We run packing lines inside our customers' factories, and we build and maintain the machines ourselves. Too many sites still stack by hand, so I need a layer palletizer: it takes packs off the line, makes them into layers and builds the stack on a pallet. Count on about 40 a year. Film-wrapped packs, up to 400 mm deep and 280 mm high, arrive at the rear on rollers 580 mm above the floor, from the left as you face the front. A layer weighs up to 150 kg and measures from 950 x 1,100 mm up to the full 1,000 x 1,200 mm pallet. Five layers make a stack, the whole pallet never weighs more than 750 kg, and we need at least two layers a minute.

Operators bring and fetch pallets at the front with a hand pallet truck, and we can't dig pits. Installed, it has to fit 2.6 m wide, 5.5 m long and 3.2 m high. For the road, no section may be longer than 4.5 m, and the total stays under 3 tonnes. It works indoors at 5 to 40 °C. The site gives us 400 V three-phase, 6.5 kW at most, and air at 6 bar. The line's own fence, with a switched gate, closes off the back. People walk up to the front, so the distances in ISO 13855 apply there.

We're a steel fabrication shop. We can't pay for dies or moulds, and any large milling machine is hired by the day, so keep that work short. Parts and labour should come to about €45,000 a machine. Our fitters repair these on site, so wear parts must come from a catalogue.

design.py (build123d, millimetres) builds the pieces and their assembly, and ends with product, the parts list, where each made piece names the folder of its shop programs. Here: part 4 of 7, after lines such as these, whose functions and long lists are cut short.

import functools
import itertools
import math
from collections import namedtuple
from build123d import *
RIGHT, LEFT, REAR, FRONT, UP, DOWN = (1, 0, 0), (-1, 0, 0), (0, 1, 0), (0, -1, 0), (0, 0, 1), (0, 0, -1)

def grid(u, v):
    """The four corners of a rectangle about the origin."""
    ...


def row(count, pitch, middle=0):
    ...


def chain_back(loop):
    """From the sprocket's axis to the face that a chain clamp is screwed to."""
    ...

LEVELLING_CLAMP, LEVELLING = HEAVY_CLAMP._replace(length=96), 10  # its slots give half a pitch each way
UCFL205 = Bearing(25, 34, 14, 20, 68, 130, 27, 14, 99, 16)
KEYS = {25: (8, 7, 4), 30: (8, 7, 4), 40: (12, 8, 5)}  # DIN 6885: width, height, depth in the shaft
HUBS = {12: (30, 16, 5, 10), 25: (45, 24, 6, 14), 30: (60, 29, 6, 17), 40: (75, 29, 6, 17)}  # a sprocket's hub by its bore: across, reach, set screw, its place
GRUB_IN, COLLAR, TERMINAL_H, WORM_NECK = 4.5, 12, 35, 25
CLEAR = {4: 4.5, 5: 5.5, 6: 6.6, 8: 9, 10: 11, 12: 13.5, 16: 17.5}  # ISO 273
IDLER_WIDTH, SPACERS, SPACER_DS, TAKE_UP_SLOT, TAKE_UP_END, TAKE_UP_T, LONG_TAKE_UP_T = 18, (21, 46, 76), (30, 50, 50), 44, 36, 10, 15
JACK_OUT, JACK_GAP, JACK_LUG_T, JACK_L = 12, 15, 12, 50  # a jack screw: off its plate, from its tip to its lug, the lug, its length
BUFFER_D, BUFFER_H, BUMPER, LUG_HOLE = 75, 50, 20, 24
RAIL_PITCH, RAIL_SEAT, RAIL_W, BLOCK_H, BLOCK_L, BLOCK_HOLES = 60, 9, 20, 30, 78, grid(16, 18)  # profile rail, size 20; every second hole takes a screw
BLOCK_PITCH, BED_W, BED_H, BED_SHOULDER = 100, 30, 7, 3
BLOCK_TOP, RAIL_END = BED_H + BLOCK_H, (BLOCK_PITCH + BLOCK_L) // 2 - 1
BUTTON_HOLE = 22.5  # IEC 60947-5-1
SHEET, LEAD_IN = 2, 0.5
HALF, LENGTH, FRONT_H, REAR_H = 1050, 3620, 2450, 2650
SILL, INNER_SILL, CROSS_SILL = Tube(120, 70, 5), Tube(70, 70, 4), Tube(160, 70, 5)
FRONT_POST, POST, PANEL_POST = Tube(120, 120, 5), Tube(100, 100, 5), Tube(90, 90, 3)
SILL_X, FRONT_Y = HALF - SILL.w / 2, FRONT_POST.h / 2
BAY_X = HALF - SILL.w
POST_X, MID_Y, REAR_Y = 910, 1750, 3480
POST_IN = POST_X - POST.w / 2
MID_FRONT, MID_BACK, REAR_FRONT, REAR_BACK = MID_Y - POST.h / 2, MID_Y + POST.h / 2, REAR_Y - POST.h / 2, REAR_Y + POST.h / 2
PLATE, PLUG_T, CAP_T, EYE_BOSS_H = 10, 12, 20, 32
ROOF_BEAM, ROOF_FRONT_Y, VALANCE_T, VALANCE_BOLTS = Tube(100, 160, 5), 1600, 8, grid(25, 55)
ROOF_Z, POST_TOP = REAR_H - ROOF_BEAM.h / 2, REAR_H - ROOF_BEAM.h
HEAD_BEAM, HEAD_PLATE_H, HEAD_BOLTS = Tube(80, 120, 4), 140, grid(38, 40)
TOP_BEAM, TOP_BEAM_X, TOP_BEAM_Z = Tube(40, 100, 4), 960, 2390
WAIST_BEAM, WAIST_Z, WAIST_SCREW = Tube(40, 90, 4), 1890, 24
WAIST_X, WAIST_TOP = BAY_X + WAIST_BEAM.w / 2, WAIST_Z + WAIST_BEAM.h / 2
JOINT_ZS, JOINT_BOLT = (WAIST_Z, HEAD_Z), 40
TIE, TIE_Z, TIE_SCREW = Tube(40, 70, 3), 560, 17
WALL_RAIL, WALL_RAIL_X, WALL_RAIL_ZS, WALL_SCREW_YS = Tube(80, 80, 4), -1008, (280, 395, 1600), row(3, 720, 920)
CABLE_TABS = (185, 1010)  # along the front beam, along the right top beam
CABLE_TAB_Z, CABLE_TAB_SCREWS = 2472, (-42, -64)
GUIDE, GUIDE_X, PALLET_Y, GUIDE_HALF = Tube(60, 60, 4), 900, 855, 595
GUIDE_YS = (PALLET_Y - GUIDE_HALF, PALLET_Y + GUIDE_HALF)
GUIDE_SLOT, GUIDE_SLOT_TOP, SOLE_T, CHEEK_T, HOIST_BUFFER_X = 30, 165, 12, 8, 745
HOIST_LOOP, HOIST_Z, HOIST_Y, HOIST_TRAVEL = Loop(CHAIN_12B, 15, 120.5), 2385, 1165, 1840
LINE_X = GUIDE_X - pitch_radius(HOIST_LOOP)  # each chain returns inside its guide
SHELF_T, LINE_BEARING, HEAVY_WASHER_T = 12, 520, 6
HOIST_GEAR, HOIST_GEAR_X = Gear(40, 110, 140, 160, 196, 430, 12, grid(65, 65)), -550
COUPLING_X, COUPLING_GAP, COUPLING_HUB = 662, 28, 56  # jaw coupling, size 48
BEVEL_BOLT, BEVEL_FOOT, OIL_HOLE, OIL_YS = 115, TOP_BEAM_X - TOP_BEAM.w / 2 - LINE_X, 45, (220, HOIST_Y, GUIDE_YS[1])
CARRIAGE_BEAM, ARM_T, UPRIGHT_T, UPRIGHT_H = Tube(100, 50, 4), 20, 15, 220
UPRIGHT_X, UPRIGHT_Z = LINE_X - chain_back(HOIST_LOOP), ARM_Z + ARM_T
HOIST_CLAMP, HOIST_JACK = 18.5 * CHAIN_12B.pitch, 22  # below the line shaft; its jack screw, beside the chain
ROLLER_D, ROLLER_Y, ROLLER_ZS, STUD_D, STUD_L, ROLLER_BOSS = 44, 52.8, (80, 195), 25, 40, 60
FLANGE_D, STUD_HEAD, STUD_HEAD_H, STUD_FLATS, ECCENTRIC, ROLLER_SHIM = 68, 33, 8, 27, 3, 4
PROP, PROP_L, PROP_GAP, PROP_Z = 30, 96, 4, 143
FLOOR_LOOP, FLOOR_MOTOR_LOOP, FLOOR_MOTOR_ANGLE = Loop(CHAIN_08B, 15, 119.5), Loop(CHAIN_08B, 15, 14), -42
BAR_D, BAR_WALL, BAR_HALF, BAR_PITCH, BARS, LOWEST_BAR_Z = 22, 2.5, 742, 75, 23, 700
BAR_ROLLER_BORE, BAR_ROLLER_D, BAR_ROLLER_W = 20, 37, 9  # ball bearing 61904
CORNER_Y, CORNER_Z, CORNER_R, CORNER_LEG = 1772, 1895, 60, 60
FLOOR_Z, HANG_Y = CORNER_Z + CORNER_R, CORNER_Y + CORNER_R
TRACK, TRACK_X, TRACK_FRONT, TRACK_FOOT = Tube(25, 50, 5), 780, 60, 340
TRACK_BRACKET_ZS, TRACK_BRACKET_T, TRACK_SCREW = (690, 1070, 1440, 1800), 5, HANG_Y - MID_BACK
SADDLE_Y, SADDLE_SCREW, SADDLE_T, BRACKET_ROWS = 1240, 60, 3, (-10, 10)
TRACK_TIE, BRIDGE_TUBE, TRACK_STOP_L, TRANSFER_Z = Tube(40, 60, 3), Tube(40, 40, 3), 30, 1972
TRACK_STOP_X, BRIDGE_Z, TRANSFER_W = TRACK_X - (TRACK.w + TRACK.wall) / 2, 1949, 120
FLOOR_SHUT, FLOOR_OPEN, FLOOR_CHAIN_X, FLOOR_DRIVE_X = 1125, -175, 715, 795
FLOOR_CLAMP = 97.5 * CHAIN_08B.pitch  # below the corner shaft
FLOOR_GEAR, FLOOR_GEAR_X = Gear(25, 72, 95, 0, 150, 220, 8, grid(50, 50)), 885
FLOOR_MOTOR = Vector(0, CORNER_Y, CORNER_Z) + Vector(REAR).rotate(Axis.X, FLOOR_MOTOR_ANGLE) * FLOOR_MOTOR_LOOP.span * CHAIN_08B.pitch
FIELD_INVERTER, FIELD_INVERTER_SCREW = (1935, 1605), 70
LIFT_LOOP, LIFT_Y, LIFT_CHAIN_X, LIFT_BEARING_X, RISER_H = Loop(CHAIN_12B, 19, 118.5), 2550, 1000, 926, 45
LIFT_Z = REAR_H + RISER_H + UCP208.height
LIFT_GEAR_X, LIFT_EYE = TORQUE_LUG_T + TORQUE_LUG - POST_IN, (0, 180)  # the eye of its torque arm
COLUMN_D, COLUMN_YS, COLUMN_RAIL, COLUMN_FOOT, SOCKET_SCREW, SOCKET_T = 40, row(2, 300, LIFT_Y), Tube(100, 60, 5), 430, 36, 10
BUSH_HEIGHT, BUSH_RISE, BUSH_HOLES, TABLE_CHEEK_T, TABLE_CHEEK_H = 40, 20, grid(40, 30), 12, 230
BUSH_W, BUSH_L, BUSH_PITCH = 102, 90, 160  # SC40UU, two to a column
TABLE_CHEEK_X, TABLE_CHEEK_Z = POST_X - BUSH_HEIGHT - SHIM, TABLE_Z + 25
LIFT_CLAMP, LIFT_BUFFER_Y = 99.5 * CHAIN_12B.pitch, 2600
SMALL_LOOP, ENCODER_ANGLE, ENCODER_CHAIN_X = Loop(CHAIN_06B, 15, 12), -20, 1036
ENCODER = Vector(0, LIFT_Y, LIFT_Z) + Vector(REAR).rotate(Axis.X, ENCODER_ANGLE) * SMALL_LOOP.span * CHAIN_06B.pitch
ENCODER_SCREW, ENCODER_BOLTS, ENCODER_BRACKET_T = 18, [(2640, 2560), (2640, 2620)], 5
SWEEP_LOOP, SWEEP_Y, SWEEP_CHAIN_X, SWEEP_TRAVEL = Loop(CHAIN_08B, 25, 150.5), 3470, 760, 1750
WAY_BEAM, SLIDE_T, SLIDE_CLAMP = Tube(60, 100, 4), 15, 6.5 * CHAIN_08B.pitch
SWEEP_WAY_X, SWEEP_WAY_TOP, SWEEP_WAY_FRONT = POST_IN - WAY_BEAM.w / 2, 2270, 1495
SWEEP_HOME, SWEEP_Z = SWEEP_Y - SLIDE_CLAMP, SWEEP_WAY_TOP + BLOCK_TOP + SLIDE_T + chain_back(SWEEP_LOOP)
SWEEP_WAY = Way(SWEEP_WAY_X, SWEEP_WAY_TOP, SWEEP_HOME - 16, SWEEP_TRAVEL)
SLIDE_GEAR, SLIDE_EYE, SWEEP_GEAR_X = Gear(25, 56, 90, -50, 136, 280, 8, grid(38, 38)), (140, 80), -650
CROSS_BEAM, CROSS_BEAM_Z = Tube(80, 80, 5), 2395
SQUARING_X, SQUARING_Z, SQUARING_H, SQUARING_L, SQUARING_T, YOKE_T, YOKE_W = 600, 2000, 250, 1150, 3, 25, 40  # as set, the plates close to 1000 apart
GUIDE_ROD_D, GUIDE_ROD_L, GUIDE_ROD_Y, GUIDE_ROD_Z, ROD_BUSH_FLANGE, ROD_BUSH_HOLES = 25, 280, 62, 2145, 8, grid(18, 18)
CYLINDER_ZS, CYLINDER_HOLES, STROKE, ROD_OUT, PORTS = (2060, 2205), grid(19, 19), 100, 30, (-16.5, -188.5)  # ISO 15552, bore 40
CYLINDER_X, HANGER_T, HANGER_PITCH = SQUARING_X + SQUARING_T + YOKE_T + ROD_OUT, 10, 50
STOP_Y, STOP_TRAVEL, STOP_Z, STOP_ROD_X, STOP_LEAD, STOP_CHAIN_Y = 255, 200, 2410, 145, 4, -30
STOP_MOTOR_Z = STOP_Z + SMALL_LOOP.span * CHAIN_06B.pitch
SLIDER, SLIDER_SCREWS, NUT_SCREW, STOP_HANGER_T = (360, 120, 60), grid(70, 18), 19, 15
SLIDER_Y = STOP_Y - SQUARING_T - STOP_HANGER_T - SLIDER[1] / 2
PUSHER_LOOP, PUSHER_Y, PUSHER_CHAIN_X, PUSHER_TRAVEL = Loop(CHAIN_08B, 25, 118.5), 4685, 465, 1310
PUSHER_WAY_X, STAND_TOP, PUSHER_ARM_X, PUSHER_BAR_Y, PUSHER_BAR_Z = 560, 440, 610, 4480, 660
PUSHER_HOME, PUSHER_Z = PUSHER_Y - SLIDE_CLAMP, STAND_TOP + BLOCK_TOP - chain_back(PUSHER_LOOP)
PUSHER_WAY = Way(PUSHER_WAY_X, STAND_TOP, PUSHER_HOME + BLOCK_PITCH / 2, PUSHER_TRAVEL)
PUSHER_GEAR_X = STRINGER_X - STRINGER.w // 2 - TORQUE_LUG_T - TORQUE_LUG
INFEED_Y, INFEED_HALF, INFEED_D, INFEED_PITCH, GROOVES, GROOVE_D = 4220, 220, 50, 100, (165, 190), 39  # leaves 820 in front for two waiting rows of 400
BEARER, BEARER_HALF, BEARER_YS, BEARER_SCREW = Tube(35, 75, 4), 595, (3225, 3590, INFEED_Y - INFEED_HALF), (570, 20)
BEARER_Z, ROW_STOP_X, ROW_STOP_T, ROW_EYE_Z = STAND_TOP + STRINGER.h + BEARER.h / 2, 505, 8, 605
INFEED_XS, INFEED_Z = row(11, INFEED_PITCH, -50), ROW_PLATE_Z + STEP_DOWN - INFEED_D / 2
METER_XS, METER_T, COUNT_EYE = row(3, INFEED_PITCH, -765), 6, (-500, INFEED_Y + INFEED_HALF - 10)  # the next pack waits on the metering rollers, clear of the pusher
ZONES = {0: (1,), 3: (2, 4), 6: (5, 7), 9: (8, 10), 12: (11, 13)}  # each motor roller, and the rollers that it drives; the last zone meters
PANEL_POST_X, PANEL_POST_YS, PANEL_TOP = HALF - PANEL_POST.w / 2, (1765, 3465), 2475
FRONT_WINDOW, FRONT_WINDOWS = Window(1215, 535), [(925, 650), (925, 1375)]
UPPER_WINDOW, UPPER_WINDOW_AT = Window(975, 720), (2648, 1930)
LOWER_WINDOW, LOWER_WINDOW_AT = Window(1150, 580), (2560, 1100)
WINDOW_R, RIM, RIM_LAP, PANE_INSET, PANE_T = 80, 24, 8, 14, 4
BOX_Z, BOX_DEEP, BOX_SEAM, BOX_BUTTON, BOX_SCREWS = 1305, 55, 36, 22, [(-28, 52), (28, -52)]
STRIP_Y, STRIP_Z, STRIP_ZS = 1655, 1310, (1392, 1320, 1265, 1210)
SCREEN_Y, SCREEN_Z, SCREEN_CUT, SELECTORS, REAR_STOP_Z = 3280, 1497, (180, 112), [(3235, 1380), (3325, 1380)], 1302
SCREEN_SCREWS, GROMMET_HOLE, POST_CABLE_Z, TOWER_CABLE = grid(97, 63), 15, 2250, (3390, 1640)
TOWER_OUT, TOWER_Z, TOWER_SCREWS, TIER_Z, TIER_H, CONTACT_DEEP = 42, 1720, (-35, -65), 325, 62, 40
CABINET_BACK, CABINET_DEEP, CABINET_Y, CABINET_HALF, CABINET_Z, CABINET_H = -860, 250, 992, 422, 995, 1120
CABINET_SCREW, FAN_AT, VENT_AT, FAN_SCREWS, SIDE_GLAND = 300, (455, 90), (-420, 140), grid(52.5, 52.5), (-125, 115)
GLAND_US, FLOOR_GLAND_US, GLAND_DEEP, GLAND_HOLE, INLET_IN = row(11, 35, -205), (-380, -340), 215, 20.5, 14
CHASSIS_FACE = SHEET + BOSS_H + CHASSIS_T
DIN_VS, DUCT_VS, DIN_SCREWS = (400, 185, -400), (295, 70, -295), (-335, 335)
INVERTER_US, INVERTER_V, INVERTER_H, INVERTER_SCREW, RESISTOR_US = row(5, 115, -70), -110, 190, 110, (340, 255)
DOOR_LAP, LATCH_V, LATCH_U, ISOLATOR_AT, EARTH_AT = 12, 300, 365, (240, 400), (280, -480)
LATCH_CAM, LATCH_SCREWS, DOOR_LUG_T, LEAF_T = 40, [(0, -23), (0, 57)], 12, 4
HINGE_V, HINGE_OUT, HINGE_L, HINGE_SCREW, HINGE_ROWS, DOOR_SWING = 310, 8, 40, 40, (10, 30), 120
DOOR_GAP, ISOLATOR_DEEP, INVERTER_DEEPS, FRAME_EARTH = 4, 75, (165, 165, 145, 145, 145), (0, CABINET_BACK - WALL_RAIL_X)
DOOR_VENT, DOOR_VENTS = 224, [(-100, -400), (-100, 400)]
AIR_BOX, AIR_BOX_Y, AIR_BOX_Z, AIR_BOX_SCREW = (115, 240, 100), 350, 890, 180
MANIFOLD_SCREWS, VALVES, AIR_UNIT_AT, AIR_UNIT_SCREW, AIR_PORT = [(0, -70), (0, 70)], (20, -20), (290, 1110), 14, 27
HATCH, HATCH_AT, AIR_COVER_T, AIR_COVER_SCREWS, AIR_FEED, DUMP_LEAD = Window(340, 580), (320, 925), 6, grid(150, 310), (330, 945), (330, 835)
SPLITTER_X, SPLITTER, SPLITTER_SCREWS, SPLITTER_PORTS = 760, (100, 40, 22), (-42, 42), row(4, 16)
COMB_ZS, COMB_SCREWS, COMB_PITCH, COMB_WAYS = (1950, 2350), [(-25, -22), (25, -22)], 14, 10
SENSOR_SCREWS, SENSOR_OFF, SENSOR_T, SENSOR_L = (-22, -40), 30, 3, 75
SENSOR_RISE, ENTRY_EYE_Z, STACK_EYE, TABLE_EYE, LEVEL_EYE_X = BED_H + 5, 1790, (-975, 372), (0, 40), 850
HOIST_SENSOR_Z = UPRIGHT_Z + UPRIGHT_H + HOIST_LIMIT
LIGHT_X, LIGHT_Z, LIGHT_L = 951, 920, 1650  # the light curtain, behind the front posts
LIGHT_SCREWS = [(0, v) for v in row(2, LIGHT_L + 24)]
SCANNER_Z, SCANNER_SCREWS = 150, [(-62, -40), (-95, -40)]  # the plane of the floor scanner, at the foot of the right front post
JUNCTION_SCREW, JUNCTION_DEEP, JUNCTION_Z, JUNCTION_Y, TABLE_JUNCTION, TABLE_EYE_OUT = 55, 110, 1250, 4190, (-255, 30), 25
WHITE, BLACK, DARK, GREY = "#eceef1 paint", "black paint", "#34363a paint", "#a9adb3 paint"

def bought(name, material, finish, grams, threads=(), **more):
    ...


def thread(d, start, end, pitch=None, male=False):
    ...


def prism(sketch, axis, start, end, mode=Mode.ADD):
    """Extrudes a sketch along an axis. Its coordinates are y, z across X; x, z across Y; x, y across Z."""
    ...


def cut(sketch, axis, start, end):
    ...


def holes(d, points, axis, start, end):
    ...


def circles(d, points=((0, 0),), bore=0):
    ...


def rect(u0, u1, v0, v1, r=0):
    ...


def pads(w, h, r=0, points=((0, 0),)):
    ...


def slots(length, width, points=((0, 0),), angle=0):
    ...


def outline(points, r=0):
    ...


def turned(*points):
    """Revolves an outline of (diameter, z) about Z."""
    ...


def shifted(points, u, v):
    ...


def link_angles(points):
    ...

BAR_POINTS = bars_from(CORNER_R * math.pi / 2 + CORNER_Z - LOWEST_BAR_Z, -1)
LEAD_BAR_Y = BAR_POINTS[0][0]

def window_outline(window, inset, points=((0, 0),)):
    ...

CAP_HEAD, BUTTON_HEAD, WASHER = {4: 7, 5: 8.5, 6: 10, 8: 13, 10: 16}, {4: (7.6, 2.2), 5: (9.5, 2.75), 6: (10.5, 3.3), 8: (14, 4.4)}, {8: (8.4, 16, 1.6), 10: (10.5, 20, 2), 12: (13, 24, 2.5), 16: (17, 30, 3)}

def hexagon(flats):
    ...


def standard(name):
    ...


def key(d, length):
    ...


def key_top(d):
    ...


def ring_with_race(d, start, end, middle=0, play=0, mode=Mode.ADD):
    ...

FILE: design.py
def window_rim(window):
    with BuildPart() as rim:  # one groove takes the panel, the other the pane; both are a fifth narrower when free
        prism(window_outline(window, 0), "X", -5, 5)
        cut(window_outline(window, 0), "X", -SHEET / 2, SHEET / 2)
        prism(window_outline(window, RIM_LAP), "X", -SHEET / 2, SHEET / 2)
        cut(window_outline(window, RIM), "X", -5, 5)
        cut(window_outline(window, PANE_INSET), "X", -PANE_T / 2, PANE_T / 2)
        studs = [(u, v) for u in row(3, window.length / 2 - WINDOW_R) for v in row(2, window.height - RIM)] + grid((window.length - RIM) / 2, window.height / 2 - WINDOW_R)
        for face in (-7, 5):  # the heads of its locking studs
            prism(circles(10, studs), "X", face, face + 2)
    return rim.part


def bought_rim(window):
    return bought(f"glazing strip, H section with locking studs, joined to a ring {window.length} x {window.height}", "rubber EPDM", "#a8abb0 rubber", round((window.length + window.height) * 0.42))


@bought_rim(FRONT_WINDOW)
def make_front_rim():
    return window_rim(FRONT_WINDOW)


@bought_rim(UPPER_WINDOW)
def make_upper_rim():
    return window_rim(UPPER_WINDOW)


@bought_rim(LOWER_WINDOW)
def make_lower_rim():
    return window_rim(LOWER_WINDOW)


# ======== Operator stations and sensors
BUTTON_THREAD = [thread(22, (0, 0, 0), (0, 0, -16), 1.5, male=True)]


def button(*head):
    with BuildPart() as body:
        turned((0, -16), (22, -16), (22, 0), (29.5, 0), (29.5, 9), *head, (0, head[-1][1]))
    return body.part


@bought("emergency stop button 22 mm, 40 mm head, twist release", "PA6", "red plastic", 45, BUTTON_THREAD)
def make_emergency_stop():
    return button((22, 11), (22, 20), (40, 22), (40, 32), (28, 39))


@bought("industrial push button 22 mm, momentary, flush, green", "PA6", "green plastic", 25, BUTTON_THREAD)
def make_start_button():
    return button((24, 11), (22, 14))


@bought("industrial push button 22 mm, momentary, raised, black", "PA6", "black plastic", 25, BUTTON_THREAD)
def make_push_button():
    return button((24, 11), (22, 20))


@bought("contact block with fixing ring for a 22 mm button, two contacts, 24 V", "PA6", "black plastic", 25, [thread(22, (0, 0, 0), (0, 0, -16), 1.5)])
def make_contact_block():
    with BuildPart() as block:
        prism(circles(29), "Z", -18, 0)
        prism(pads(30, 36, 2), "Z", -CONTACT_DEEP, -18)
        holes(22, [(0, 0)], "Z", -16, 0)
    return block.part


@bought("yellow backing disc 48 for an emergency stop", "PVC", "yellow plastic", 2)
def make_stop_disc():
    with BuildPart() as disc:
        prism(circles(48, bore=BUTTON_HOLE), "Z", 0, 1)
    return disc.part


@bought("surface box for two 22 mm buttons, 70 x 120 x 55", "ABS", "#c9c9bb plastic", 120)
def make_button_box():
    with BuildPart() as box:
        prism(pads(70, 120, 6), "Z", 0, BOX_DEEP)
        chamfer(box.edges().group_by(Axis.Z)[-1], 2)
        cut(pads(70, 120), "Z", BOX_SEAM, BOX_SEAM + 1.5)  # the seam of its lid
        prism(pads(68, 118, 5), "Z", BOX_SEAM, BOX_SEAM + 1.5)
        cut(pads(64, 114, 3), "Z", 0, BOX_DEEP - 3)
        prism(circles(10, BOX_SCREWS), "Z", 0, BOX_DEEP - 3)
        holes(CLEAR[4], BOX_SCREWS, "Z", 0, BOX_DEEP)
        holes(BUTTON_HOLE, [(0, -BOX_BUTTON), (0, BOX_BUTTON)], "Z", 0, BOX_DEEP)
    return box.part


@bought("touch screen panel 7 inch, 24 V 8 W, with threaded inserts", "ABS", "#6c7076 plastic", 600, [thread(4, (*p, 0), (*p, 7)) for p in SCREEN_SCREWS])
def make_touch_screen():
    with BuildPart() as screen:
        prism(pads(SCREEN_CUT[0] + 26, SCREEN_CUT[1] + 26, 5), "Z", 0, 9)
        cut(pads(155, 88), "Z", 8, 9)
        prism(pads(SCREEN_CUT[0] - 1, SCREEN_CUT[1] - 1, 2), "Z", -CONTACT_DEEP, 0)
        holes(4, SCREEN_SCREWS, "Z", 0, 7)
    return screen.part


SIGNAL_TOWER = "signal tower 45 mm on a stalk, red and green LED tiers, 24 V 3 W"


@bought(SIGNAL_TOWER, "aluminium", "aluminium", 260, [thread(16, (0, 0, 0), (0, 0, -22), male=True)])
def make_tower_stalk():
    with BuildPart() as stalk:
        turned((0, -22), (16, -22), (16, 0), (28, 0), (28, 25), (16, 25), (16, 265), (45, 272), (45, TIER_Z), (0, TIER_Z))
    return stalk.part


@bought(SIGNAL_TOWER, "PC", "#1f9d7c plastic", 50)
def make_green_tier():
    with BuildPart() as tier:
        prism(circles(45), "Z", 0, TIER_H)
    return tier.part


@bought(SIGNAL_TOWER, "PC", "#d8403c plastic", 60)
def make_red_tier():
    with BuildPart() as tier:
        turned((0, 0), (45, 0), (45, TIER_H), (50, TIER_H), (48, TIER_H + 10), (0, TIER_H + 10))
    return tier.part


def sensor():
    with BuildPart() as body:  # its face on z = 0, its plug behind
        turned((0, 0), (12, 0), (12, -65), (10, -65), (10, -SENSOR_L), (0, -SENSOR_L))
    return body.part


SENSOR_THREAD = [thread(12, (0, 0, 0), (0, 0, -65), 1, male=True)]


@bought("inductive proximity sensor M12 x 1, 4 mm, 24 V PNP, with M12 plug", "brass", "nickel", 30, SENSOR_THREAD)
def make_proximity_sensor():
    return sensor()


@bought("photoelectric sensor M12 x 1, diffuse, 24 V PNP, with M12 plug", "brass", "black plastic", 30, SENSOR_THREAD)
def make_photo_eye():
    return sensor()


@bought("lock nut M12 x 1, nickel-plated", "brass", "nickel", 4, [thread(12, (0, 0, 0), (0, 0, 4), 1)])
def make_sensor_nut():
    with BuildPart() as nut:
        prism(hexagon(17), "Z", 0, 4)
        holes(12, [(0, 0)], "Z", 0, 4)
    return nut.part


@bought("safety light curtain, type 4, 1650 high, 14 mm resolution, 24 V 5 W: one of a pair", "aluminium", "anodised aluminium", 1850)
def make_light_curtain():
    with BuildPart() as bar:  # sender and receiver are drawn alike
        prism(pads(28, LIGHT_L + 44, 4), "Z", 0, 3)
        prism(rect(-14, 14, 2, 30, 3), "Y", -LIGHT_L / 2, LIGHT_L / 2)
        holes(CLEAR[5], LIGHT_SCREWS, "Z", 0, 3)
    return bar.part


@bought("safety laser scanner, type 3, 270 degrees, 3 m field, 60 ms, 24 V 6 W, on its side bracket", "aluminium", BLACK, 800)
def make_floor_scanner():
    with BuildPart() as scanner:  # y is up, and its beam sweeps y = 0
        prism(rect(-108, 40, -70, -15, 4), "Z", 0, 3)
        prism(rect(-40, 40, 2, 82, 10), "Y", -70, -15)
        prism(circles(64, [(0, 42)]), "Y", -15, 25)
        holes(CLEAR[5], SCANNER_SCREWS, "Z", 0, 3)
    return scanner.part


@bought("junction box 70 x 130 x 110 with M12 sockets, 24 V", "ABS", "#c9cbcf plastic", 350)
def make_junction_box():
    with BuildPart() as box:
        prism(pads(130, 70, 6), "Z", 0, 5)
        prism(pads(92, 70, 6), "Z", 5, JUNCTION_DEEP)
        cut(circles(14, grid(12, 22), bore=8), "Z", JUNCTION_DEEP - 8, JUNCTION_DEEP)  # M12 sockets
        holes(CLEAR[5], [(-JUNCTION_SCREW, 0), (JUNCTION_SCREW, 0)], "Z", 0, 5)
    return box.part


@bought("field inverter 0.75 kW 400 V 2.4 A, IP65, with fieldbus, safe torque off and brake output", "aluminium", BLACK, 2600, [thread(6, (x, 0, 0), (x, 0, 12)) for x in (-FIELD_INVERTER_SCREW, FIELD_INVERTER_SCREW)])
def make_field_inverter():
    with BuildPart() as case:
        prism(pads(200, 116, 8), "Z", 0, 150)
        prism(pads(6, 116, 0, [(x, 0) for x in row(9, 22)]), "Z", 150, 185)
        holes(6, [(-FIELD_INVERTER_SCREW, 0), (FIELD_INVERTER_SCREW, 0)], "Z", 0, 12)
    return case.part


# ======== In the cabinet
def wall_unit(width, deep):
    with BuildPart() as case:
        prism(pads(width, 2 * INVERTER_SCREW + 20, 3), "Z", 0, 4)
        prism(pads(width, INVERTER_H, 3), "Z", 4, deep)
        cut(pads(8, 40, 0, [(x, 24) for x in row(width // 11, 10.5)]), "Y", -INVERTER_H / 2, INVERTER_H / 2)  # air rises between the heat sink's fins
        cut(pads(0.6 * width, 40, 2, [(0, 45)]), "Z", deep - 2, deep)
        holes(CLEAR[5], [(0, -INVERTER_SCREW), (0, INVERTER_SCREW)], "Z", 0, 4)
    return case.part


@bought("inverter 4 kW 400 V 9.5 A on a finned heat sink with fan, with safe torque off, brake chopper and brake output", "aluminium", DARK, 2400)
def make_large_inverter():
    return wall_unit(100, INVERTER_DEEPS[0])  # its plastic cover is drawn in one with the aluminium heat sink


@bought("inverter 0.75 kW 400 V 2.4 A on a finned heat sink, with safe torque off and brake output", "aluminium", DARK, 1200)
def make_small_inverter():
    return wall_unit(72, INVERTER_DEEPS[-1])  # its plastic cover is drawn in one with the aluminium heat sink


@bought("braking resistor 100 ohm 1 kW with thermal cut-out", "aluminium", "aluminium", 1500)
def make_braking_resistor():
    return wall_unit(70, 60)


@bought("DIN rail 35 x 7.5, 700 long", "steel", "zinc steel", 230)
def make_din_rail():
    with BuildPart() as rail:  # IEC 60715
        half = [(13.5, 0), (13.5, 6.5), (17.5, 6.5), (17.5, 7.5), (12.5, 7.5), (12.5, 1)]
        prism(outline(half + [(-y, z) for y, z in reversed(half)]), "X", -350, 350)
        holes(CLEAR[5], [(x, 0) for x in DIN_SCREWS], "Z", 0, 1)
    return rail.part


@bought("slotted wiring duct 40 x 60, 700 long", "PVC", "grey plastic", 260)
def make_wire_duct():
    with BuildPart() as duct:
        prism(rect(-20, 20, 0, 60), "X", -350, 350)
        cut(rect(-18, 18, 1, 60), "X", -350, 350)
        cut(pads(10, 50, 0, [(x, 0) for x in row(17, 40)]), "Z", 12, 60)
        holes(CLEAR[5], [(x, 0) for x in DIN_SCREWS], "Z", 0, 1)
    return duct.part


def rail_unit(width, height, deep, modules=1):
    with BuildPart() as case:
        prism(pads(width, height), "Z", 4, 0.75 * deep)
        prism(pads(width / modules - 1, 0.55 * height, 0, [(x, 0) for x in row(modules, width / modules)]), "Z", 0.75 * deep, deep)
        cut(outline([(-14, 4), (14, 4), (14, 6.5), (17.5, 6.5), (17.5, 7.5), (-17.5, 7.5), (-17.5, 6.5), (-14, 6.5)]), "X", -width, width)  # its clip
    return case.part


@bought("circuit breakers on a busbar, 3-pole, 400 V: 20 A, 10 A, 6 A and 2 A, with rail clip", "PA6 V0", "white plastic", 1400)
def make_breaker_bank():
    return rail_unit(216, 85, 75, 12)


@bought("contactor 3-pole 25 A 400 V, coil 24 V, mirror contact, with rail clip", "PA6 V0", "grey plastic", 400)
def make_contactor():
    return rail_unit(45, 85, 100, 3)


@bought("power supply 400 V to 24 V 480 W, 20 A, with rail clip", "aluminium", "aluminium", 1500)
def make_power_supply():
    return rail_unit(82, 125, 120)


@bought("electronic circuit breaker 24 V, 8 channels, each set from 0.5 to 10 A, with rail clip", "PA6 V0", "grey plastic", 450)
def make_branch_breaker():
    return rail_unit(41, 130, 120)


@bought("PLC 24 V 12 W, 24 inputs, 16 outputs, fieldbus, with rail clip", "PC-ABS V0", "#4a5560 plastic", 800)
def make_controller():
    return rail_unit(220, 100, 80, 4)


@bought("configurable safety relay, 8 two-channel inputs, 4 safe outputs, 24 V, manual reset, with rail clip", "PA6 V0", "yellow plastic", 450)
def make_safety_relay():
    return rail_unit(90, 100, 115)


@bought("terminal strip, 24 ways 4 mm2 with earth terminals, 400 V, with rail clip", "PA6 V0", "grey plastic", 500)
def make_terminal_strip():
    return rail_unit(300, 55, 50, 24)


@bought("lockable door handle with shaft coupling, for a 22 mm hole", "PA6 V0", "red plastic", 60, BUTTON_THREAD)
def make_isolator_knob():
    with BuildPart() as knob:  # slips off the main switch's shaft as the door opens
        add(button((64, 9), (64, 18), (30, 20), (26, 38)))
        cut(pads(6.5, 6.5), "Z", -16, 10)
        holes(12, [(0, 0)], "Z", -16, 0)
    return knob.part


@bought("fixing ring M22 x 1.5", "PA6", "black plastic", 3, [thread(22, (0, 0, 0), (0, 0, -8), 1.5)])
def make_fixing_ring():
    with BuildPart() as ring:
        prism(circles(29, bore=22), "Z", -8, 0)
    return ring.part


DOOR_HINGE, DOOR_LATCH = "screw-on corner hinge for cabinet doors, stop at 120 degrees, 25 kg", "quarter-turn cabinet latch with lockable T-handle and escutcheon, IP54"


@bought(DOOR_HINGE, "zinc", BLACK, 130)
def make_hinge_base():
    with BuildPart() as base:  # the pin along z; x runs across the door, y into the cabinet
        side = HINGE_OUT + DOOR_LAP
        prism(circles(14), "Z", -HINGE_L, -0.1)
        prism(outline([(-7, 0), (3, 0), (3, 18), (side, 18), (side, HINGE_SCREW + 10), (side - LEAF_T, HINGE_SCREW + 10), (side - LEAF_T, 23), (-7, 23)]), "Z", -HINGE_L, -0.1)
        ring_with_race(6, -1, HINGE_L - 4, HINGE_L / 2)
        for reach, top in ((0, -0.1), (-HINGE_OUT - LEAF_T, HINGE_L / 2)):  # the stop
            prism(Rot(Z=-DOOR_SWING) * rect(-3, 6, -18, reach), "Z", -HINGE_L / 2, top)
        holes(CLEAR[5], [(HINGE_SCREW, -z) for z in HINGE_ROWS], "X", 0, side)
    return base.part


@bought(DOOR_HINGE, "zinc", BLACK, 90)
def make_hinge_leaf():
    with BuildPart() as leaf:
        face = -HINGE_OUT - LEAF_T
        prism(circles(14), "Z", 0, HINGE_L)
        prism(outline([(-3, 0), (-3, face), (HINGE_SCREW + 10, face), (HINGE_SCREW + 10, -HINGE_OUT), (6, -HINGE_OUT), (6, 0)]), "Z", 0, HINGE_L)
        ring_with_race(6, -1, HINGE_L - 4, HINGE_L / 2, 0.1, Mode.SUBTRACT)
        holes(CLEAR[5], [(HINGE_SCREW, z) for z in HINGE_ROWS], "Y", face, 0)
    return leaf.part


@bought(DOOR_LATCH, "zinc", BLACK, 100)
def make_latch_plate():
    with BuildPart() as plate:
        prism(rect(-17, 17, LATCH_SCREWS[0][1] - 9, LATCH_SCREWS[1][1] + 9, 6), "Z", 0, LEAF_T)
        prism(circles(22), "Z", -DOOR_LUG_T, 0)
        ring_with_race(12, -DOOR_LUG_T, LEAF_T, -4, 0.1, Mode.SUBTRACT)
        holes(CLEAR[5], LATCH_SCREWS, "Z", 0, LEAF_T)
    return plate.part


@bought(DOOR_LATCH, "zinc", BLACK, 110)
def make_latch_handle():
    with BuildPart() as handle:
        behind = -SHEET - DOOR_LUG_T
        ring_with_race(12, behind, 26, -4)
        prism(slots(70, 14), "Z", 26, 36)
        prism(rect(-9, LATCH_CAM, -9, 9, 4), "Z", behind - 6, behind)
        cut(outline([(-9, behind - 4), (2, behind), (-9, behind)]), "X", 12, LATCH_CAM)  # a ramp that draws the door onto its gasket
    return handle.part


@bought("main switch 3-pole 32 A 400 V with a square shaft to the door, with rail clip", "PA6 V0", "grey plastic", 260)
def make_isolator():
    with BuildPart() as block:
        add(rail_unit(56, 70, ISOLATOR_DEEP))
        prism(pads(6, 6), "Z", ISOLATOR_DEEP, CABINET_DEEP + DOOR_GAP + 8 - CHASSIS_FACE)
    return block.part


@bought("axial fan 120 x 120 x 38, 24 V 6 W, 185 m3/h, with threaded corners", "PBT-GF30", "black plastic", 250, [thread(4, (*p, 0), (*p, 14)) for p in FAN_SCREWS])
def make_cabinet_fan():
    with BuildPart() as fan:
        prism(pads(120, 120, 6), "Z", 0, 38)
        cut(circles(114, bore=50), "Z", 0, 38)
        with PolarLocations(41, 7):
            with Locations(Location((0, 0, 19), (50, 0, 0))):
                Box(34, 30, 1.5)
        holes(4, FAN_SCREWS, "Z", 0, 14)
    return fan.part


@bought("filter frame 120 x 120 with threaded corners", "ABS", "black plastic", 60, [thread(4, (*p, 0), (*p, 14)) for p in FAN_SCREWS])
def make_filter_frame():
    with BuildPart() as frame:
        prism(pads(120, 120, 6), "Z", 0, 14)
        holes(112, [(0, 0)], "Z", 0, 14)
        holes(4, FAN_SCREWS, "Z", 0, 14)
    return frame.part


@bought("louvred filter grille 120 x 120, IP54", "ABS", "black plastic", 50)
def make_fan_grille():
    with BuildPart() as grille:
        prism(pads(122, 122, 6), "Z", 0, 8)
        cut(pads(6, 92, 0, [(x, 0) for x in row(10, 10)]), "Z", 0, 8)
        holes(CLEAR[4], FAN_SCREWS, "Z", 0, 8)
    return grille.part


@bought("self-adhesive foam strip 8 x 6, laid as a frame", "EPDM foam", "black rubber", 30)
def make_door_gasket():
    with BuildPart() as gasket:  # drawn free: the cabinet's edge sinks a third into it
        u, v = CABINET_HALF - SHEET, CABINET_H / 2 - SHEET
        prism(pads(2 * u + 16, 2 * v + 16), "Z", -1.5 * DOOR_GAP, 0)
        cut(pads(2 * u, 2 * v), "Z", -1.5 * DOOR_GAP, 0)
    return gasket.part

@bought("snap-in filter grille 255 x 255 for a cut-out of 224, IP54", "ABS", "light grey plastic", 330)
def make_door_grille():
    with BuildPart() as grille:  # without its filter mat
        neck, behind = DOOR_VENT / 2 - 0.1, -SHEET - 0.1
        prism(pads(255, 255, 6), "Z", 0, 5)
        prism(pads(2 * neck, 2 * neck, 3), "Z", -8, 0)
        for side in (-1, 1):
            prism(outline([(side * neck, behind), (side * (neck + 0.6), behind - 0.5), (side * neck, -8)]), "Y", -40, 40)
        cut(pads(2 * neck - 4, 2 * neck - 4, 2), "Z", -8, 0)
        cut(pads(210, 10, 0, [(0, v) for v in row(16, 13.5)]), "Z", 0, 5)
    return grille.part


@bought("dome cable gland M20 x 1.5 for 6 to 13 mm, polyamide", "PA6", "black plastic", 11, [thread(20, (0, 0, 0), (0, 0, -10), 1.5, male=True)])
def make_cable_gland():
    with BuildPart() as gland:
        turned((0, -10), (20, -10), (20, 0), (23, 0), (23, 20), (17, 26), (0, 26))
        prism(hexagon(24), "Z", 0, 5)
        holes(13, [(0, 0)], "Z", -10, 26)
    return gland.part


@bought("mains inlet socket, round, 5 poles, 400 V, 25 A, for a panel, M20 x 1.5", "PA6", "black plastic", 60, [thread(20, (0, 0, 0), (0, 0, -INLET_IN), 1.5, male=True)])
def make_mains_inlet():
    with BuildPart() as inlet:  # three phases, neutral and earth
        turned((0, -INLET_IN), (20, -INLET_IN), (20, 0), (30, 0), (34, 6), (34, 52), (28, 52), (28, 34), (0, 34))
        with Locations((0, 0, 34)), PolarLocations(8, 5):
            Cylinder(1.5, 14, align=(Align.CENTER, Align.CENTER, Align.MIN))
    return inlet.part


@bought("lock nut M20 x 1.5, nylon", "PA6", "black plastic", 3, [thread(20, (0, 0, 0), (0, 0, -6), 1.5)])
def make_gland_nut():
    with BuildPart() as nut:
        prism(hexagon(26), "Z", -6, 0)
        holes(20, [(0, 0)], "Z", -6, 0)
    return nut.part


# ======== Placing. Each line of the assembly also says what it moves with, where it comes from and what it is joined to
Copy = namedtuple("Copy", "name piece body place low high")
COPIES, JOINS, STEPS, GROUPS = [], [], {None: []}, {}


def at(x, y, z, z_dir=UP, x_dir=None):
    return Location(Plane((x, y, z), x_dir=x_dir or (REAR if abs(tuple(z_dir)[0]) > 0.5 else RIGHT), z_dir=z_dir))


def pair(x, y, z):
    """Right and left, the same way round."""
    return [Pos(x, y, z), Pos(-x, y, z)]


def both(*places, flat="y"):
    """These places and their mirror images, for a piece that is symmetric along its own axis flat."""
    over = lambda v: Vector(-v.X, v.Y, v.Z)
    frames = [Plane(place) for place in places]
    return [*places, *(Location(Plane(over(f.origin), x_dir=over(f.x_dir) * (-1 if flat == "x" else 1), z_dir=over(f.z_dir) * (-1 if flat == "z" else 1))) for f in frames)]


def on(places, *seats):
    return [place * seat for place in places for seat in seats]


def heads(way, level, points):
    """Places on a face at that level, with z pointing that way; points as in a sketch across that axis."""
    k = [abs(v) for v in way].index(1)
    return [at(*p[:k], level, *p[k:], way) for p in points]


def point(place, x=0, y=0, z=0):
    return [round(v, 3) for v in (place * Pos(x, y, z)).position]


def new_step(moves, *put):
    if len(moves) > 1:
        return {"put": list(put), "path": [[v * travel for v in way] for way, travel in moves]}
    return {"put": list(put), "from": list(moves[0][0]), "travel": moves[0][1]}


def group(name, way, travel, within=None, then=()):
    """What is built aside, and how it then goes in."""
    GROUPS[name] = ([(way, travel), *then], within)
    return name


def steps_of(name):
    if name not in STEPS:
        moves, within = GROUPS[name]
        steps_of(within).append(new_step(moves, "@" + name))
        STEPS[name] = []
    return STEPS[name]


def fit(make, places, way=UP, travel=100, body="frame", into=None, then=(), singly=False, turn=0, **joins):
    """Places copies of a piece. way: a direction; "out" or "in" from the middle; "axis" or "back" along the piece's z;
    "unit" if it comes with the copies of the line before; "wound" for a chain. then: further moves of its way out.
    turn: how far it first turns about its z. way, body and into may be lists, which are spread over the copies."""
    places, shape = places if isinstance(places, list) else [places], make()
    box, before, opened = shape.bounding_box(optimal=False), COPIES[-len(places):], {}
    each = lambda given, k: given[k * len(given) // len(places)] if isinstance(given, list) else given
    for k, place in enumerate(places):
        corners = list(zip(*(point(place, *corner) for corner in itertools.product(*zip(box.min, box.max)))))
        copy = Copy(f"{make.title}-{len(named(make)) + 1}", make.title, each(body, k), place, [*map(min, corners)], [*map(max, corners)])
        steps, side, axis = steps_of(each(into, k)), math.copysign(1, copy.low[0] + copy.high[0]), Plane(place).z_dir
        if way == "unit":
            next(step for step in steps if before[k].name in step["put"])["put"].append(copy.name)
        elif way == "wound":
            steps.append({"put": [copy.name], "in_place": "wound"})
        else:
            words = {"out": (side, 0, 0), "in": (-side, 0, 0), "axis": axis, "back": -axis}
            moves = tuple((tuple(round(v, 6) + 0 for v in words.get(word, word)), length) for word, length in [(each(way, k), travel), *then])
            step = opened.get((id(steps), moves))
            if singly or not step or any(touch(copy, other) for other in COPIES[-k:] if other.name in step["put"]):
                step = opened[id(steps), moves] = new_step(moves)
                steps.append(step)
            if turn:
                step["turn"] = {"at": point(place), "axis": list(axis), "angle": turn}
            step["put"].append(copy.name)
        for kind, pieces in joins.items():
            JOINS.extend([copy.name, other.name, kind] for other in COPIES if other.piece in [p.title for p in pieces] and other.body == copy.body and touch(copy, other))
        COPIES.append(copy)
    return [Part(shape.wrapped.Moved(place.wrapped)) for place in places]


def touch(a, b):
    return all(a.low[k] < b.high[k] + 0.3 and b.low[k] < a.high[k] + 0.3 for k in range(3))


def screws(name, places, clear=4, **more):
    """Screws, set screws, studs and rod ends go in with medium thread locker; those of covers and earths go in dry."""
    length = name.partition("x")[2]
    return fit(standard(name), places, "axis", int(length or 25) + clear, **more)


def inserts(make, seats, below, **more):
    """Bushes or rivet nuts in the wall that lies so far below these screw heads."""
    return fit(make, on(seats, Pos(Z=-below)), "axis", 22, **more)


def keys(shaft, frames, which, **more):
    floor = shaft.d / 2 - KEYS[shaft.d][2]
    return fit(key(shaft.d, shaft.keys[which[0]][1]), on(frames, *(Pos(floor, 0, shaft.keys[k][0]) for k in which)), [tuple(Plane(f).x_dir) for f in frames], 15, **more)


def hub_screws(bore, places, **more):
    _, _, d, place = HUBS[bore]
    return screws(f"ISO4026 M{d}x8", on(places, at((key_top(bore) if bore in KEYS else bore / 2) + 8, 0, place, RIGHT)), **more)


def grub_screws(size, places, **more):
    """In the collar of a bearing ring or a hollow shaft."""
    return screws("ISO4026 M6x6", on(places, at(-size.bore / 2 - 6, 0, size.outer - GRUB_IN, LEFT)), **more)


def washers(d, seats, **more):
    """Under these screw heads."""
    return fit(standard(f"ISO7089 M{d}"), on(seats, Pos(Z=-WASHER[d][2])), "axis", 10, **more)


def named(make, body=None):
    return [c.name for c in COPIES if c.piece == make.title and body in (None, c.body)]


def facing(frames, reach):
    """Two places on a shaft, either side of its middle, with z toward each other."""
    return on(frames, at(0, 0, reach, DOWN), Pos(0, 0, -reach))


def loops(wheels, toward):
    """Chains from these sprockets toward their idlers; the working strand is on the side of the sprockets' keys."""
    return [at(*w.position, Vector(toward).cross(Plane(w).x_dir), toward) for w in wheels]


def idlers(wheels, loop, toward):
    return [Pos(Vector(toward) * loop.span * loop.chain.pitch) * wheel * Rot(Z=180) for wheel in wheels]


def clamps(chains, loop, along):
    return on(chains, at(along, chain_back(loop), 0, FRONT))


def clamp_screws(clamp, places, **more):
    return screws(f"ISO4017 M{clamp.screw}x{clamp.screw_length}", on(places, *heads(UP, clamp.thick, clamp.holes)), **more)


def take_up(wheels, spacer, toward):
    """Places of the slotted plates behind these idlers."""
    return [at(*point(w, z=-IDLER_WIDTH / 2 - spacer), -Plane(w).z_dir, toward) for w in wheels]


def end_lugs(way):
    reach = (BLOCK_PITCH + BLOCK_L + PLATE) / 2 + BUMPER
    return both(Pos(way.x, way.home - way.travel - reach, way.top), Location((way.x, way.home + reach, way.top), (0, 0, 180)), flat="x")


def gear_screws(name, gear, places, thick, **more):
    return screws(name, on(places, *heads(DOWN, -thick, gear.holes)), **more)


def numbered(name, count):
    return [f"{name} {k + 1}" for k in range(count)]


def foot_bolts(size, washer):
    return heads(RIGHT, size.foot + washer - size.height, [(y, 0) for y in row(2, size.bolts)])


def panel_screws(way, level, heights):
    return heads(way, level, [(PANEL_POST_X, z) for z in heights])


FLIP = at(0, 0, 0, DOWN)
FLANGE_GRIP = UCFL205.foot + WASHER[12][2]
FLANGE_BOLTS = heads(UP, FLANGE_GRIP - UCFL205.height, [(x, 0) for x in row(2, UCFL205.bolts)])
SILL_ENDS = both(at(SILL_X, 0, SILL.h / 2, FRONT), at(SILL_X, LENGTH, SILL.h / 2, REAR))
ROOF_ENDS = both(at(HALF - VALANCE_T, ROOF_FRONT_Y, ROOF_Z, RIGHT))
INNER_SILL_ENDS = both(at(BAY_X - INNER_SILL.w / 2, MID_FRONT, SILL.h / 2, FRONT))
WINGS = both(Pos(POST_IN, REAR_BACK + PLATE / 2, REAR_H))
JOINT_PLATES = both(*(Pos(POST_X, MID_FRONT - PLATE / 2, z) for z in JOINT_ZS))
TABS = [Location((CABLE_TABS[0], -PLATE, CABLE_TAB_Z), (0, 0, -90)), Pos(TOP_BEAM_X + TOP_BEAM.w / 2, CABLE_TABS[1], CABLE_TAB_Z - PLATE)]
WAIST_BOLTS = both(*heads(RIGHT, BAY_X + WAIST_BEAM.w, shifted(grid(GUIDE_HALF, WAIST_SCREW), PALLET_Y, WAIST_Z)))
TIE_BOLTS = heads(FRONT, MID_FRONT - TIE.w, shifted(grid(POST_X, TIE_SCREW), 0, TIE_Z))

# the hoist
GUIDES = both(*(Pos(GUIDE_X, y, 0) for y in GUIDE_YS))
LINES, LINE_NAMES = [at(LINE_X, PALLET_Y, HOIST_Z, REAR, LEFT), at(-LINE_X, PALLET_Y, HOIST_Z, REAR, RIGHT)], ["right line shaft", "left line shaft"]
HOIST_WHEELS, HOIST_RINGS = facing(LINES, GUIDE_HALF), facing(LINES, LINE_BEARING)
HOIST_BLOCKS = [at(*ring.position, Plane(ring).z_dir, UP) for ring in HOIST_RINGS]
HOIST_CHAINS, HOIST_IDLERS = loops(HOIST_WHEELS, DOWN), idlers(HOIST_WHEELS, HOIST_LOOP, DOWN)
HOIST_CLAMPS = clamps(HOIST_CHAINS, HOIST_LOOP, HOIST_CLAMP)
CROSS, BEVELS = [at(0, HOIST_Y, HOIST_Z, RIGHT, UP)], both(at(LINE_X, HOIST_Y, HOIST_Z, RIGHT))
BEVEL_BOLTS = on(BEVELS, *heads(UP, BEVEL_FOOT + TOP_BEAM.w, [(-BEVEL_BOLT, 0), (BEVEL_BOLT, 0)]))
HOIST_MOTOR, HOIST_OUTPUT = at(HOIST_GEAR_X, HOIST_Y, HOIST_Z, RIGHT, REAR), on(CROSS, Pos(Z=HOIST_GEAR_X))
BEVEL_INPUTS, BEVEL_OUTPUTS = both(at(LINE_X, HOIST_Y, HOIST_Z, LEFT, UP)), on(LINES, Pos(Z=HOIST_Y - PALLET_Y))
UPRIGHTS = both(*(Location((UPRIGHT_X - UPRIGHT_T / 2, y, UPRIGHT_Z), (0, 0, turn)) for y, turn in zip(GUIDE_YS, (180, 0))), flat="x")
GUIDE_ROLLERS = both(*heads(RIGHT, UPRIGHT_X + ROLLER_BOSS, [(y, UPRIGHT_Z + z) for y in row(2, 2 * (GUIDE_HALF + ROLLER_Y), PALLET_Y) for z in ROLLER_ZS]), flat="x")
ROLLER_AXLES = on(GUIDE_ROLLERS, Pos(Y=-ECCENTRIC))
PROPS = both(*heads(RIGHT, UPRIGHT_X, [(y, UPRIGHT_Z + PROP_Z) for y in row(2, 2 * (GUIDE_HALF + PROP_GAP) + GUIDE.h + PROP, PALLET_Y)]))
HOIST_JACKS = both(*(Pos(UPRIGHT_X + JACK_OUT, y, HOIST_Z - HOIST_CLAMP + LEVELLING_CLAMP.length / 2) for y in row(2, 2 * (GUIDE_HALF - HOIST_JACK), PALLET_Y)))
COUPLINGS = on(CROSS, Pos(Z=COUPLING_X), Pos(Z=-COUPLING_X))
CHEEK_FACES = [on(HOIST_IDLERS, side * Pos(Z=GUIDE.h / 2 + CHEEK_T)) for side in (FLIP, Pos())]
HOIST_LUG_Z = UPRIGHT_Z + ROLLER_ZS[1] + ROLLER_D / 2 + BUMPER + PLATE / 2
HOIST_LUGS = both(at(GUIDE_X - 10, GUIDE_YS[0] - GUIDE.h / 2, HOIST_LUG_Z, FRONT, LEFT), at(GUIDE_X - 10, GUIDE_YS[1] + GUIDE.h / 2, HOIST_LUG_Z, REAR, RIGHT), flat="x")

# the bar floor
BAR_NAMES = numbered("bar", BARS)
BAR_PLACES, BAR_ENDS = [Pos(0, *p) for p in BAR_POINTS], both(at(BAR_HALF, 0, 0, RIGHT))
LINK_PLACES = [Location((0, *p), (turn, 0, 0)) for p, turn in zip(BAR_POINTS[1:], link_angles(BAR_POINTS))]
CORNER = [at(0, CORNER_Y, CORNER_Z, RIGHT, REAR)]
FLOOR_WHEELS, FLOOR_RINGS = facing(CORNER, FLOOR_CHAIN_X), facing(CORNER, POST_IN - UCFL205.height)
FLOOR_CHAINS, FLOOR_IDLERS = loops(FLOOR_WHEELS, DOWN), idlers(FLOOR_WHEELS, FLOOR_LOOP, DOWN)
FLOOR_CLAMPS = clamps(FLOOR_CHAINS, FLOOR_LOOP, FLOOR_CLAMP)
FLOOR_FLANGES = on(FLOOR_RINGS, Rot(Z=90))
FLOOR_UNIT = at(FLOOR_GEAR_X, FLOOR_MOTOR.Y, FLOOR_MOTOR.Z, RIGHT, REAR)
FLOOR_DRIVE_WHEELS = [CORNER[0] * Pos(Z=FLOOR_DRIVE_X), FLOOR_UNIT * Pos(Z=FLOOR_DRIVE_X - FLOOR_GEAR_X)]
TRACK_BRACKETS = both(*(Pos(TRACK_X, MID_BACK, z) for z in reversed(TRACK_BRACKET_ZS)), flat="z")[1:]  # the floor's drive takes the place of the first
FRONT_BRACKETS = both(Pos(TRACK_X, FRONT_POST.h, FLOOR_Z), flat="z")
TRACK_TIE_BOLTS = both(at(TRACK_STOP_X, TRACK_FRONT - TRACK_TIE.w, FLOOR_Z, FRONT))
TRANSFER_BOLTS = both(at(TRACK_X - TRACK.w / 2, HANG_Y + TRACK.h / 2 + BRIDGE_TUBE.w, BRIDGE_Z, REAR))
SADDLES = both(Pos(TRACK_X, SADDLE_Y, WAIST_TOP))
TRACK_STOPS = both(Pos(TRACK_STOP_X, TRACK_FRONT, FLOOR_Z), Pos(TRACK_STOP_X, LEAD_BAR_Y - FLOOR_SHUT - BAR_ROLLER_D / 2 - TRACK_STOP_L, FLOOR_Z),
                   at(TRACK_STOP_X, HANG_Y, LOWEST_BAR_Z + FLOOR_OPEN - BAR_ROLLER_D / 2 - 2, REAR), flat="x")

# the table lift
LIFT = [at(0, LIFT_Y, LIFT_Z, RIGHT, REAR)]
LIFT_WHEELS, LIFT_RINGS = facing(LIFT, LIFT_CHAIN_X), facing(LIFT, LIFT_BEARING_X)
LIFT_BLOCKS = [at(*ring.position, Plane(ring).z_dir, UP) for ring in LIFT_RINGS]
LIFT_CHAINS, LIFT_IDLERS = loops(LIFT_WHEELS, DOWN), on(idlers(LIFT_WHEELS, LIFT_LOOP, DOWN), FLIP)
LIFT_CLAMPS = clamps(LIFT_CHAINS, LIFT_LOOP, LIFT_CLAMP)
LIFT_MOTOR, LIFT_OUTPUT = at(LIFT_GEAR_X, LIFT_Y, LIFT_Z, RIGHT, FRONT), on(LIFT, Pos(Z=LIFT_GEAR_X))
COLUMNS = both(*(Pos(POST_X, y, COLUMN_FOOT) for y in COLUMN_YS))
SOCKETS = COLUMNS + on(COLUMNS, at(0, 0, POST_TOP - COLUMN_FOOT, DOWN))
BUSHES = [place for z in row(2, -BUSH_PITCH, TABLE_CHEEK_Z + BUSH_RISE - COLUMN_FOOT) for place in on(COLUMNS, Pos(Z=z))]
ENCODER_PLACE = at(HALF + ENCODER_BRACKET_T, ENCODER.Y, ENCODER.Z, RIGHT, UP)
ENCODER_WAY = Vector(REAR).rotate(Axis.X, ENCODER_ANGLE)
ENCODER_WHEELS = [at(ENCODER_CHAIN_X, y, z, LEFT, ENCODER_WAY.rotate(Axis.X, 90)) for y, z in ((LIFT_Y, LIFT_Z), (ENCODER.Y, ENCODER.Z))]

# the sweep and the pusher, which share their drive parts
SWEEP, PUSHER = [at(0, SWEEP_Y, SWEEP_Z, RIGHT, DOWN)], [at(0, PUSHER_Y, PUSHER_Z, RIGHT, UP)]
SLIDE_WHEELS = facing(SWEEP, SWEEP_CHAIN_X) + facing(PUSHER, PUSHER_CHAIN_X)
SLIDE_RINGS = facing(SWEEP, POST_IN - UCFL205.height) + facing(PUSHER, PUSHER_WAY_X - WAY_BEAM.w / 2 - UCFL205.height)
SLIDE_FLANGES = SLIDE_RINGS[:2] + on(SLIDE_RINGS[2:], Rot(Z=90))
SLIDE_CHAINS = loops(SLIDE_WHEELS, FRONT)
SLIDE_IDLERS = idlers(SLIDE_WHEELS[:2], SWEEP_LOOP, FRONT) + idlers(SLIDE_WHEELS[2:], PUSHER_LOOP, FRONT)
SLIDE_CLAMPS = clamps(SLIDE_CHAINS, SWEEP_LOOP, SLIDE_CLAMP)
SLIDE_MOTORS = [at(SWEEP_GEAR_X, SWEEP_Y, SWEEP_Z, RIGHT, FRONT), at(PUSHER_GEAR_X, PUSHER_Y, PUSHER_Z, LEFT, FRONT)]
SLIDE_ARMS = [SLIDE_MOTORS[0] * Rot(Z=-90), SLIDE_MOTORS[1]]
TORQUE_EYES = [LIFT_MOTOR * Pos(*LIFT_EYE), *on(SLIDE_ARMS, Pos(*SLIDE_EYE))]
SWEEP_BEDS, PUSHER_BEDS = (pair(way.x, way.home, way.top) for way in (SWEEP_WAY, PUSHER_WAY))
SWEEP_SLIDES, PUSHER_SLIDES = (both(beds[0] * Pos(Z=BLOCK_TOP)) for beds in (SWEEP_BEDS, PUSHER_BEDS))
FRONT_BLOCK, REAR_BLOCK = (Pos(0, y, BED_H) for y in row(2, BLOCK_PITCH))
SWEEP_LUGS, PUSHER_LUGS = end_lugs(SWEEP_WAY), end_lugs(PUSHER_WAY)
LIFT_PLATES, FLOOR_PLATES = take_up(LIFT_IDLERS, SPACERS[0], UP), take_up(FLOOR_IDLERS, SPACERS[1], DOWN)
SWEEP_PLATES, PUSHER_PLATES = take_up(SLIDE_IDLERS[:2], SPACERS[2], FRONT), take_up(SLIDE_IDLERS[2:], SPACERS[1], FRONT)
FLOOR_JACKS, SWEEP_JACKS, PUSHER_JACKS = (on(plates, at(-SPACER_DS[-1] / 2, 0, -JACK_OUT, LEFT, DOWN)) for plates in (FLOOR_PLATES, SWEEP_PLATES, PUSHER_PLATES))
IDLER_JACKS = FLOOR_JACKS + SWEEP_JACKS + PUSHER_JACKS
PLATE_BACKS = on(LIFT_PLATES + FLOOR_PLATES + PUSHER_PLATES, Pos(Z=TAKE_UP_T)) + on(SWEEP_PLATES, Pos(Z=LONG_TAKE_UP_T))
ROLLERS = [at(x, INFEED_Y, INFEED_Z, REAR) for x in INFEED_XS + METER_XS]
BELTS = [(motor, k) for motor, driven in ZONES.items() for k in driven]
ROLLER_NAMES = ["infeed", *numbered("roller", len(ROLLERS) - 1)]

# the squaring plates and the front stop
CYLINDERS = both(*(at(CYLINDER_X, PALLET_Y, z, LEFT, UP) for z in CYLINDER_ZS))
ELBOWS = on(CYLINDERS, *(at(27, 0, z, RIGHT, way) for z, way in zip(PORTS, (DOWN, UP))))
GUIDE_RODS = both(*heads(RIGHT, SQUARING_X + SQUARING_T, [(y, GUIDE_ROD_Z) for y in row(2, 2 * GUIDE_ROD_Y, PALLET_Y)]), flat="x")
ROD_BUSHES = on(GUIDE_RODS, Pos(Z=YOKE_T + ROD_OUT))
SCREW_AXIS, STOP_MOTOR, STOP_NUT = at(0, HEAD_BEAM.w, STOP_Z, REAR), at(0, 0, STOP_MOTOR_Z, REAR), at(0, SLIDER_Y - SLIDER[1] / 2, STOP_Z, REAR)
SPLITTERS = [at(x, PALLET_Y - CROSS_BEAM.w / 2, CROSS_BEAM_Z, FRONT) for x in (SPLITTER_X, -SPLITTER_X)]
ROD_BOLTS = both(at(STOP_ROD_X, PALLET_Y + CROSS_BEAM.w / 2, STOP_Z, REAR))
STOP_COLLARS = both(at(STOP_ROD_X, SLIDER_Y - SLIDER[1] / 2, STOP_Z, FRONT, DOWN), at(STOP_ROD_X, SLIDER_Y + SLIDER[1] / 2 + STOP_TRAVEL, STOP_Z, REAR, DOWN))
STOP_WHEELS = [at(0, STOP_CHAIN_Y, z, FRONT) for z in (STOP_MOTOR_Z, STOP_Z)]

# cabinet, stations and sensors
CABINET = at(CABINET_BACK, CABINET_Y, CABINET_Z, LEFT, FRONT)
CHASSIS, DOOR = CABINET * Pos(Z=CHASSIS_FACE), CABINET * Pos(Z=CABINET_DEEP + DOOR_GAP)
ISOLATOR, DOOR_EARTH = CHASSIS * Pos(*ISOLATOR_AT), DOOR * at(-330, -200, 0, DOWN)
GRILLES = on([CABINET], at(CABINET_HALF, *FAN_AT, RIGHT), at(-CABINET_HALF, *VENT_AT, LEFT))
GLANDS = on([CABINET], *heads(REAR, CABINET_H / 2, [(u, GLAND_DEEP) for u in GLAND_US]), *heads(FRONT, -CABINET_H / 2, [(u, GLAND_DEEP) for u in FLOOR_GLAND_US]), at(CABINET_HALF, *SIDE_GLAND, RIGHT))
INLET = CABINET * at(ISOLATOR_AT[0], -CABINET_H / 2, GLAND_DEEP, FRONT)
AIR = at(-BAY_X, AIR_BOX_Y, AIR_BOX_Z, LEFT, FRONT)
AIR_UNIT = at(-HALF - AIR_COVER_T, *AIR_UNIT_AT, LEFT, UP)
DOOR_LUGS = on([DOOR], Pos(LATCH_U, -LATCH_V), Pos(LATCH_U, LATCH_V))
LATCHES, LATCH_NAMES = on(DOOR_LUGS, Pos(Z=SHEET)), numbered("latch", 2)
HINGES = on([DOOR], *(at(-CABINET_HALF - DOOR_LAP - HINGE_OUT, v, SHEET - HINGE_OUT, REAR) for v in (-HINGE_V, HINGE_V)))
INVERTERS = on([CHASSIS], *(Pos(u, INVERTER_V) for u in INVERTER_US))
BREAKERS, *CONTACTORS, BRANCHES = on([CHASSIS], *(Pos(u, DIN_VS[0]) for u in (-150, 20, 80, 170)))
CONTROLLER, SAFETY_RELAY, SUPPLY, *BRAKE_CONTACTORS = on([CHASSIS], *(Pos(u, DIN_VS[1]) for u in (-170, 20, 130, 230, 290)))
RESISTORS = on([CHASSIS], *(Pos(u, INVERTER_V) for u in RESISTOR_US))
TERMINALS, SCREEN = CHASSIS * Pos(60, DIN_VS[2]), at(HALF, SCREEN_Y, SCREEN_Z, RIGHT)
BOX = at(SILL_X, 0, BOX_Z, FRONT)
BOX_BUTTONS = on([BOX], Pos(0, BOX_BUTTON, BOX_DEEP), Pos(0, -BOX_BUTTON, BOX_DEEP))
STRIP_BUTTONS = heads(RIGHT, HALF + SHEET, [(STRIP_Y, z) for z in STRIP_ZS])
REAR_BUTTONS = heads(RIGHT, HALF, [(SCREEN_Y, REAR_STOP_Z), *SELECTORS])
STOP_BUTTONS = [BOX_BUTTONS[0], STRIP_BUTTONS[0], REAR_BUTTONS[0]]
CONTACTS = on(BOX_BUTTONS, Pos(Z=-3)) + on(STRIP_BUTTONS, Pos(Z=-2 * SHEET)) + on(REAR_BUTTONS, Pos(Z=-SHEET))
TOWER = Pos(HALF + TOWER_OUT, PANEL_POST_YS[1], TOWER_Z)
PANE_X, COMBS = HALF - SHEET / 2, [at(-HALF, PANEL_POST_YS[0], z, LEFT, FRONT) for z in COMB_ZS]
SWITCH_BRACKETS = [at(-GUIDE_X + GUIDE.w / 2 + 10, GUIDE_YS[1] - GUIDE.h / 2, HOIST_SENSOR_Z, FRONT),
                   at(WAY_BEAM.w - POST_IN, SWEEP_HOME, SWEEP_WAY_TOP - WAY_BEAM.h / 2 + SENSOR_RISE, RIGHT, UP), at(-PUSHER_WAY_X - WAY_BEAM.w / 2, PUSHER_HOME, STAND_TOP, LEFT, UP)]
EYE_BRACKETS = [at(-BAY_X, FRONT_POST.h, ENTRY_EYE_Z, REAR), Pos(*STACK_EYE, WALL_RAIL_ZS[2] + WALL_RAIL.h / 2),
                at(-LEVEL_EYE_X, SADDLE_Y, WAIST_TOP, DOWN), at(*COUNT_EYE, BEARER_Z + BEARER.h / 2, UP, FRONT)]
SWITCHES = [bracket * at(reach, 0, SENSOR_OFF, RIGHT) for bracket, reach in zip(SWITCH_BRACKETS, (58, 13, BLOCK_TOP - 2))] + [at(TRACK.wall - TRACK_X - 0.5, HANG_Y, LOWEST_BAR_Z + FLOOR_OPEN, RIGHT)]
EYES = [bracket * at(reach, 0, SENSOR_OFF, RIGHT) for bracket, reach in zip(EYE_BRACKETS, (20, 20, 20, 6))]
EYES += [at(ROW_STOP_X, INFEED_Y, ROW_EYE_Z, LEFT), at(TABLE_EYE_OUT - TABLE_CHEEK_X, LIFT_Y + TABLE_EYE[0], TABLE_CHEEK_Z + TABLE_EYE[1], RIGHT)]
LIGHTS = heads(REAR, FRONT_POST.h, [(LIGHT_X, LIGHT_Z), (-LIGHT_X, LIGHT_Z)])  # receiver, sender
SCANNER = at(BAY_X, 0, SCANNER_Z, LEFT, FRONT)
SENSOR_NUTS = on(SWITCH_BRACKETS + EYE_BRACKETS, at(0, 0, SENSOR_OFF, RIGHT)) + [place * at(0, 0, -wall, DOWN) for place, wall in zip([SWITCHES[-1], *EYES[-2:]], (TRACK.wall - 0.5, ROW_STOP_T, TABLE_EYE_OUT))]
